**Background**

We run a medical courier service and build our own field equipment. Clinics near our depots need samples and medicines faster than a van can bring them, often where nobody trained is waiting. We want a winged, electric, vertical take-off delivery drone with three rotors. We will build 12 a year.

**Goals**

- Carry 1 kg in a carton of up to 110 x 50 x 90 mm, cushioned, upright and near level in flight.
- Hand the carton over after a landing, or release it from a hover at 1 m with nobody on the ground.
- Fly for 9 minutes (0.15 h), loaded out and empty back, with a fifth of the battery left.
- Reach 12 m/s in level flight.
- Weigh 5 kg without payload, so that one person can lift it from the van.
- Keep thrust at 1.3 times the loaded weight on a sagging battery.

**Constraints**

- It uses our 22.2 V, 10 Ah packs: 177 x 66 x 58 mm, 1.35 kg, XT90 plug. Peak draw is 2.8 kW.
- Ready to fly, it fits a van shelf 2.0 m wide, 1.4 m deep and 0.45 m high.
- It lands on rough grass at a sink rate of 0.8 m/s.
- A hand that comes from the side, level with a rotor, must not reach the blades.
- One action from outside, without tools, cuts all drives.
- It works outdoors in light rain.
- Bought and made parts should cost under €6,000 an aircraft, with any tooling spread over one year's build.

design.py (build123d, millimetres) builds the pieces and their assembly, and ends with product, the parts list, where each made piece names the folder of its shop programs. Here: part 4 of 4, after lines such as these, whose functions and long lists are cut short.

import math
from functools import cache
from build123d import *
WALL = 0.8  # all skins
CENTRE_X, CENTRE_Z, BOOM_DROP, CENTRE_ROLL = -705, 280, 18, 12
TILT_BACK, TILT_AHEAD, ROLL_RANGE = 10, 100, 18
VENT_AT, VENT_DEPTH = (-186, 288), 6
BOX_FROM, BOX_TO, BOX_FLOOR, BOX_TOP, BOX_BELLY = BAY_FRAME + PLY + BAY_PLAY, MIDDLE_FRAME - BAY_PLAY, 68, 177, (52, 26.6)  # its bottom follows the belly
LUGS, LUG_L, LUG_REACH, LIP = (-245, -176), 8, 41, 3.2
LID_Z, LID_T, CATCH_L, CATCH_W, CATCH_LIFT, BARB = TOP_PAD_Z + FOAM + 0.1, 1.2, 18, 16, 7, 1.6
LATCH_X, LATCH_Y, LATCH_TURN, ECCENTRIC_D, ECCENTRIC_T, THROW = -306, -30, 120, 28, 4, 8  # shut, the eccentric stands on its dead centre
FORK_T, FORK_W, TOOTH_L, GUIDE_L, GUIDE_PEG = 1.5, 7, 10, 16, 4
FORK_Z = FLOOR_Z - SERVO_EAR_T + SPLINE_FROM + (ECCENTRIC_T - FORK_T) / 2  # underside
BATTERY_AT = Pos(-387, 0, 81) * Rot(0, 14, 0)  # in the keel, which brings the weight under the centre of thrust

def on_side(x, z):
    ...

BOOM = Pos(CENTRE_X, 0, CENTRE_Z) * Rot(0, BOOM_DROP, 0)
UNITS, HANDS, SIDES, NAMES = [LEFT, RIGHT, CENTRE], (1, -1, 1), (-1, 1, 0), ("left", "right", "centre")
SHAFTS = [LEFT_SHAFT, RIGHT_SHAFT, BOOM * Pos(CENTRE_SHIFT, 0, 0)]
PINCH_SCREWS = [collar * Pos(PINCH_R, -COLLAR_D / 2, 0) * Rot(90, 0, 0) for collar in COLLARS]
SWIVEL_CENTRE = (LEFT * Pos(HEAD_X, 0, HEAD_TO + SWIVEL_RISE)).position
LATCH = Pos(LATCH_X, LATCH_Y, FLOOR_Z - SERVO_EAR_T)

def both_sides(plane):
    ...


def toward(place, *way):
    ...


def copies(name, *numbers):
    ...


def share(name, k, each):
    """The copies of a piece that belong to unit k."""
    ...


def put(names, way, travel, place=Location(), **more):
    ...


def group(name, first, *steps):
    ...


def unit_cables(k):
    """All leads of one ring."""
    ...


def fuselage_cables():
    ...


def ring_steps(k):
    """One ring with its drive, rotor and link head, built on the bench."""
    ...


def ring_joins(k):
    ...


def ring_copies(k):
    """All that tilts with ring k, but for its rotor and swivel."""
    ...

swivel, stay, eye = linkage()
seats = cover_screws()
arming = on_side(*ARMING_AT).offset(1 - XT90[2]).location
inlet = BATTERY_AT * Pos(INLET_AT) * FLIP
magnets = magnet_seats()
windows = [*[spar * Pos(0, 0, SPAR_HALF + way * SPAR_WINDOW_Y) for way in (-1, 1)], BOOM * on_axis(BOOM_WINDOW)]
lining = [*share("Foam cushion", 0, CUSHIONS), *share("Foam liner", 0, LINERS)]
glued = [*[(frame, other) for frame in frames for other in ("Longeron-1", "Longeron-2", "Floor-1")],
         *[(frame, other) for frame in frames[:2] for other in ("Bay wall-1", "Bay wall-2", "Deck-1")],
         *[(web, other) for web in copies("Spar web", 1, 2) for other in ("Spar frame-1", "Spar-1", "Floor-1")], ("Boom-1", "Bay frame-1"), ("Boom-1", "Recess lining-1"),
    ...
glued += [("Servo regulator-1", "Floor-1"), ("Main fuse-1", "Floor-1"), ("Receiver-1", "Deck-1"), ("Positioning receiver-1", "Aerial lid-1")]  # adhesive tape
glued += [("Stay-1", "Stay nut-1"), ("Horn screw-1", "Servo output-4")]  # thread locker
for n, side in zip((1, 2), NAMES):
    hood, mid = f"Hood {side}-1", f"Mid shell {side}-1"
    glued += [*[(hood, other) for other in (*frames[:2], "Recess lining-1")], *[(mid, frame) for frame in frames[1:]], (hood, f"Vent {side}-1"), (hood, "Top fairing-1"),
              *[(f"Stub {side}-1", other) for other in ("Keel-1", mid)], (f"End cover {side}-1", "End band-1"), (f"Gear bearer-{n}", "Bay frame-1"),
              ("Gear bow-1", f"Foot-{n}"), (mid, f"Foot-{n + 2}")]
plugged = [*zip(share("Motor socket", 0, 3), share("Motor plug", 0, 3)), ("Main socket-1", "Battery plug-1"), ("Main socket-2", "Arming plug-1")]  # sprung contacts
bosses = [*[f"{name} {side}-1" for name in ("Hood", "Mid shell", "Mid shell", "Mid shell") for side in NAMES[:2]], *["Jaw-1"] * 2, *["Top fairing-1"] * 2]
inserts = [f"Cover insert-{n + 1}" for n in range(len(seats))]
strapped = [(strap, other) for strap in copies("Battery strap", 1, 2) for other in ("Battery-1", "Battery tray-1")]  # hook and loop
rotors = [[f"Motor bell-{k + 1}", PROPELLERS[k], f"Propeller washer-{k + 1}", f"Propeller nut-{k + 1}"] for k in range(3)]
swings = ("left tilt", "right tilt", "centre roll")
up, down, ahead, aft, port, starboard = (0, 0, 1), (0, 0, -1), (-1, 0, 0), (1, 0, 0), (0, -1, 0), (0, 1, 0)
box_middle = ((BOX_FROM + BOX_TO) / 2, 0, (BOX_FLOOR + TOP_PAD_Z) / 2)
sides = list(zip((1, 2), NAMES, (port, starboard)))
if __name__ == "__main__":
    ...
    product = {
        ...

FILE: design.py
        "bodies": {"frame": [], **{f"{NAMES[k]} ring": ring_copies(k) for k in range(3)}, **{f"{NAMES[k]} rotor": rotors[k] for k in range(3)},
                   "swivel": ["Swivel-1", "Swivel clip-1", "Swivel pin-1"], "stay": ["Stay-1", "Stay nut-1"], "ball": ["Eye ball-1"],
                   "latch": ["Servo output-4", "Eccentric-1", "Horn washer-1", "Horn screw-1"], "fork": ["Latch bar-1"],
                   "box": ["Payload box-1", "Foam pad-1", *lining],
                   "lid": ["Box lid-1"]},
        "joins": [*[[*pair, "glue"] for pair in glued], *[[*pair, "press"] for pair in (*plugged, *zip(inserts, bosses))], ["Swivel pin-1", "Swivel-1", "press"],
                  *[[f"Gear insert-{n}", f"Gear bearer-{n}", "press"] for n in (1, 2)], *[[*pair, "magnet"] for pair in zip(share("Magnet", 0, 8), share("Magnet", 1, 8))],
                  *[[socket, "Power board-1", "solder"] for socket in share("Motor socket", 0, 3)], *[[*pair, "tie"] for pair in strapped],
                  *[join for k in range(3) for join in ring_joins(k)]],
        "joints": [*[{"name": swings[k], "type": "hinge", "on": "frame", "moves": f"{NAMES[k]} ring", "at": UNITS[k].position, "axis": port, "range": [-TILT_BACK, TILT_AHEAD],
                      "lifted": True} for k in range(2)],
                   {"name": swings[2], "type": "hinge", "on": "frame", "moves": "centre ring", "at": BOOM.position, "axis": toward(BOOM, *aft),
                    "range": [-ROLL_RANGE - CENTRE_ROLL, ROLL_RANGE - CENTRE_ROLL]},
                   *[{"name": f"{NAMES[k]} rotor", "type": "hinge", "on": f"{NAMES[k]} ring", "moves": f"{NAMES[k]} rotor", "at": UNITS[k].position,
                      "axis": toward(UNITS[k], *up)} for k in range(3)],
                   {"name": "swivel", "type": "hinge", "on": "left ring", "moves": "swivel", "at": swivel.position, "axis": toward(swivel, *up)},
                   {"name": "stay", "type": "hinge", "on": "swivel", "moves": "stay", "at": SWIVEL_CENTRE, "axis": toward(stay, *aft)},
                   {"name": "eye", "type": "slide", "on": "stay", "moves": "ball", "at": eye.position, "axis": toward(eye, *up), "range": [-15, 60]},
                   {"name": "latch", "type": "hinge", "on": "frame", "moves": "latch", "at": LATCH.position, "axis": down, "range": [0, LATCH_TURN]},
                   {"name": "fork", "type": "slide", "on": "frame", "moves": "fork", "at": (LUGS[0], 0, FORK_Z), "axis": aft,
                    "range": [0, THROW * (1 - math.cos(math.radians(LATCH_TURN)))]},
                   {"name": "drop", "type": "slide", "on": "frame", "moves": "box", "at": box_middle, "axis": down, "range": [0, 180], "after": {"latch": LATCH_TURN},
                    "comes_out": True, "lifted": True, "holds_by": ["Latch bar-1", "Payload box-1"]},
                   {"name": "lid", "type": "slide", "on": "box", "moves": "lid", "at": (box_middle[0], 0, LID_Z), "axis": aft, "range": [0, 140],
                    "after": {"latch": LATCH_TURN, "drop": 180, "catch": CATCH_LIFT}, "comes_out": True, "lifted": True, "holds_by": ["Payload box-1", "Box lid-1"]}],
        "limbs": [{"name": "catch", "of": "Box lid-1", "box": [(BOX_TO - WALL - CATCH_L, -CATCH_W / 2, LID_Z - BARB - 1), (BOX_TO, CATCH_W / 2, LID_Z + 8)],
                   "at": (BOX_TO - WALL - CATCH_L, 0, LID_Z + LID_T / 2), "axis": port, "range": [0, CATCH_LIFT]}],
        "loops": [{"type": "ball", "between": ["ball", "frame"], "at": eye.position},
                  {"type": "slot", "between": ["fork", "latch"], "at": (LATCH_X - THROW, LATCH_Y, FORK_Z + FORK_T / 2), "axis": up, "along": starboard}],
        # A rotor gives 38 N at 9900 rpm and 0.72 N m, and 35 N on a pack that has sunk to 21 V; a hover at 7.2 kg asks 24 N and 0.45 N m.
        # The wings tilt with the rings, so the rotors carry the weight at every speed: level flight takes up to 45 degrees, and the tilt back brakes and holds against wind.
        "drives": [*[{"joint": f"{NAMES[k]} rotor", "by": [f"Motor base-{k + 1}", f"Motor bell-{k + 1}"], "rated": 0.5, "peak": 0.72, "speed": 60000} for k in range(3)],
                   *[{"joint": joint, "by": [f"Servo case-{k + 1}", f"Servo output-{k + 1}"], "rated": 1.1, "peak": 3.2, "speed": 460}
                     for k, joint in enumerate((*swings, "latch"))]],
        "tools": [{"on": "Payload box-1", "at": box_middle, "payload_kg": 1}],
        "balances": True,
        # Rails. 22.2 V, 126 A peak and 60 A in hover: battery > XT90 inlet > 125 A fuse > arming loop key (the stop: it cuts all drives) > power board, in 5 mm cable.
        # 22.2 V, 42 A each: the board's three XT60 outlets > 3.2 mm pairs with bullet connectors, through the hollow shafts > 50 A speed controllers > three 3 mm phases.
        # 7.4 V, 20 A: the board's 10 A fuse and auxiliary pads > servo regulator > the flight controller's servo rail > three 1.1 mm cores to each servo, 4 A at stall.
        # 5 V, 2 A: the board's 1.5 A fuse and converter > flight controller, in one lead with the voltage and current signals > receivers and rangefinder.
        # Signals: a 1.3 mm lead to each speed controller, and coaxial leads to the two whip aerials. Motors have no brakes or encoders; the servos hold their potentiometers.
        "cables": [*fuselage_cables(), *[cable for k in range(3) for cable in unit_cables(k)]],
        "order": [
            {"put": ["Bay frame-1"]}, put([*copies("Bay wall", 1, 2), "Deck-1"], aft, 10), put("Middle frame-1", aft, 10), put(copies("Longeron", 1, 2), ahead, 400),
            group("spar frame", "Spar frame-1", put(copies("Spar web", 1, 2), ahead, 10)), put("@spar frame", aft, 140), put("End frame-1", aft, 15), put("Floor-1", aft, 400),
            put(share("Latch guide", 0, 4), up, 8), put("Latch bar-1", ahead, 140),
            put("Spar-1", port, 300), put("Boom-1", ahead, 30, BOOM), *[put(name, aft, 8, place) for name, place in zip(share("Window bush", 0, 3), windows)],
            put(["Servo case-4", "Servo output-4"], down, 20), put(share("Latch screw", 0, 4), down, 30), put(copies("Lock nut", 9, 10, 11, 12), up, 8),
            put("Eccentric-1", up, 6), put("Horn washer-1", up, 4), put("Horn screw-1", up, 8),
            group("board", "Power board-1", put(share("Motor socket", 0, 3), up, 5)), put(share("Spacer", 0, 8), up, 10), put(["@board"], up, 160),
            put("Flight controller-1", up, 90),
            put(share("Board screw", 0, 8), up, 20), put(share("Lock nut", 0, 4), down, 160), {"put": share("Lock nut", 1, 4), "path": [(0, 0, -10), (0, 80, 0)]},
            put(share("Motor plug", 0, 3), up, 10),
            put(["Receiver-1", "Servo regulator-1", "Main fuse-1"], up, 90), group("tray", "Battery tray-1", put("Main socket-1", up, 20, inlet)), put("@tray", down, 120),
            put("Recess lining-1", ahead, 260, BOOM),
            group("right shell", "Mid shell right-1", put("Main socket-2", up, 20, arming), {"put": ["Rangefinder-1"], "path": [(0, 0, 5), (0, -30, 0)]}),
            put("@right shell", starboard, 230), put("Mid shell left-1", port, 230),
            group("jaw", "Jaw-1", put("Jaw frame-1", up, 80), put("Jaw deck-1", up, 40), *[put(inserts[n], up, 8, seats[n]) for n in (8, 9)]), put("@jaw", ahead, 70),
            put("Keel-1", down, 150), *[put(f"Hood {side}-1", way, 130) for _, side, way in sides],
            *[step for n in (1, 2) for step in (group(f"bearer {n}", f"Gear bearer-{n}", put(f"Gear insert-{n}", down, 10)), put(f"@bearer {n}", down, 45))],
            put("Gear bow-1", down, 10), put(copies("Gear washer", 1, 2), down, 5), put(copies("Gear screw", 1, 2), down, 28), put(share("Foot", 0, 4), down, 5),
            *[put(f"Collar-{k + 1}", ahead, 80, SHAFTS[k]) for k in range(3)],
            *[put(f"Stub {side}-1", way, 130) for _, side, way in sides], *[put(f"Vent {side}-1", up, 30, place) for side, place in zip(NAMES, both_sides(on_side(*VENT_AT)))],
            *[step for k in range(3) for step in (*ring_steps(k), put(f"@{NAMES[k]} unit", ahead, 90, SHAFTS[k]), put(f"Pinch screw-{k + 1}", up, 35, PINCH_SCREWS[k]))],
            put([*share("Bullet connector", 0, 4), *copies("Signal plug", 1, 2), "Aerial plug-1"], up, 130),
            put([*copies("Bullet connector", 5, 6), "Signal plug-3", "Aerial plug-2"], starboard, 60),
            group("lid", "Aerial lid-1", put("Positioning receiver-1", down, 5)), put("Top fairing-1", up, 40),
            *[put(inserts[n], up, 8, seats[n]) for n in (*range(8), 10, 11)], put("@lid", up, 20),
            group("stay", "Stay-1", put(["Eye-1", "Eye ball-1"], down, 15, eye), put("Stay nut-1", down, 8, eye)), put("@stay", aft, 35, eye),
            put("Swivel pin-1", starboard, 14, swivel),
            put("Battery-1", down, 80, BATTERY_AT), {"put": copies("Battery strap", 1, 2), "in_place": "threaded"},
            put("Battery plug-1", up, 8, inlet),
            group("box", "Payload box-1", *[put(foam, up, 160) for foam in lining], put("Foam pad-1", up, 20), put("Box lid-1", aft, 145)), put("@box", up, 310),
            group("cover", "End band-1", *[put(f"End cover {side}-1", way, 40) for _, side, way in sides]), put("@cover", aft, 240),
            *[put(f"Magnet-{n + 1}", up, 12, seat) for n, seat in enumerate(magnets)],
            group("spine", "Spine hatch-1", put(share("Magnet", 2, 4), down, 6)), put("@spine", up, 40),
            group("hatch", "Battery hatch-1", put(share("Magnet", 3, 4), up, 6, BATTERY_AT)), put("@hatch", down, 20, BATTERY_AT), *[put(f"Door {side}-1", way, 30) for _, side, way in sides],
            *[put(f"Cover screw-{n + 1}", up, 8, seat) for n, seat in enumerate(seats)],
            put("Arming plug-1", up, 10, arming)],
        "show": [{"move": {"left rotor": 1080, "right rotor": -1080, "centre rotor": 1080, "centre roll": -CENTRE_ROLL}, "seconds": 1, "steady": True},
                 {"move": {"left rotor": 2880, "right rotor": -2880, "centre rotor": 2880, "left tilt": 45, "right tilt": 45}, "seconds": 1.6, "steady": True},
                 {"move": {"left rotor": 4680, "right rotor": -4680, "centre rotor": 4680, "left tilt": -TILT_BACK, "right tilt": -TILT_BACK,
                           "centre roll": -CENTRE_ROLL - ROLL_RANGE}, "seconds": 1.6, "steady": True},
                 {"move": {"left rotor": 5400, "right rotor": -5400, "centre rotor": 5400, "left tilt": 0, "right tilt": 0, "centre roll": -CENTRE_ROLL, "latch": LATCH_TURN},
                  "seconds": 0.7, "steady": True},
                 {"move": {"left rotor": 6480, "right rotor": -6480, "centre rotor": 6480, "drop": 180}, "seconds": 1.1, "steady": True}],
        "spec": {"grams": 5000,
                 "volts": 22.2, "watts": 2800, "run_hours": 0.15},  # loaded out and empty back, with a fifth of the pack left
    }
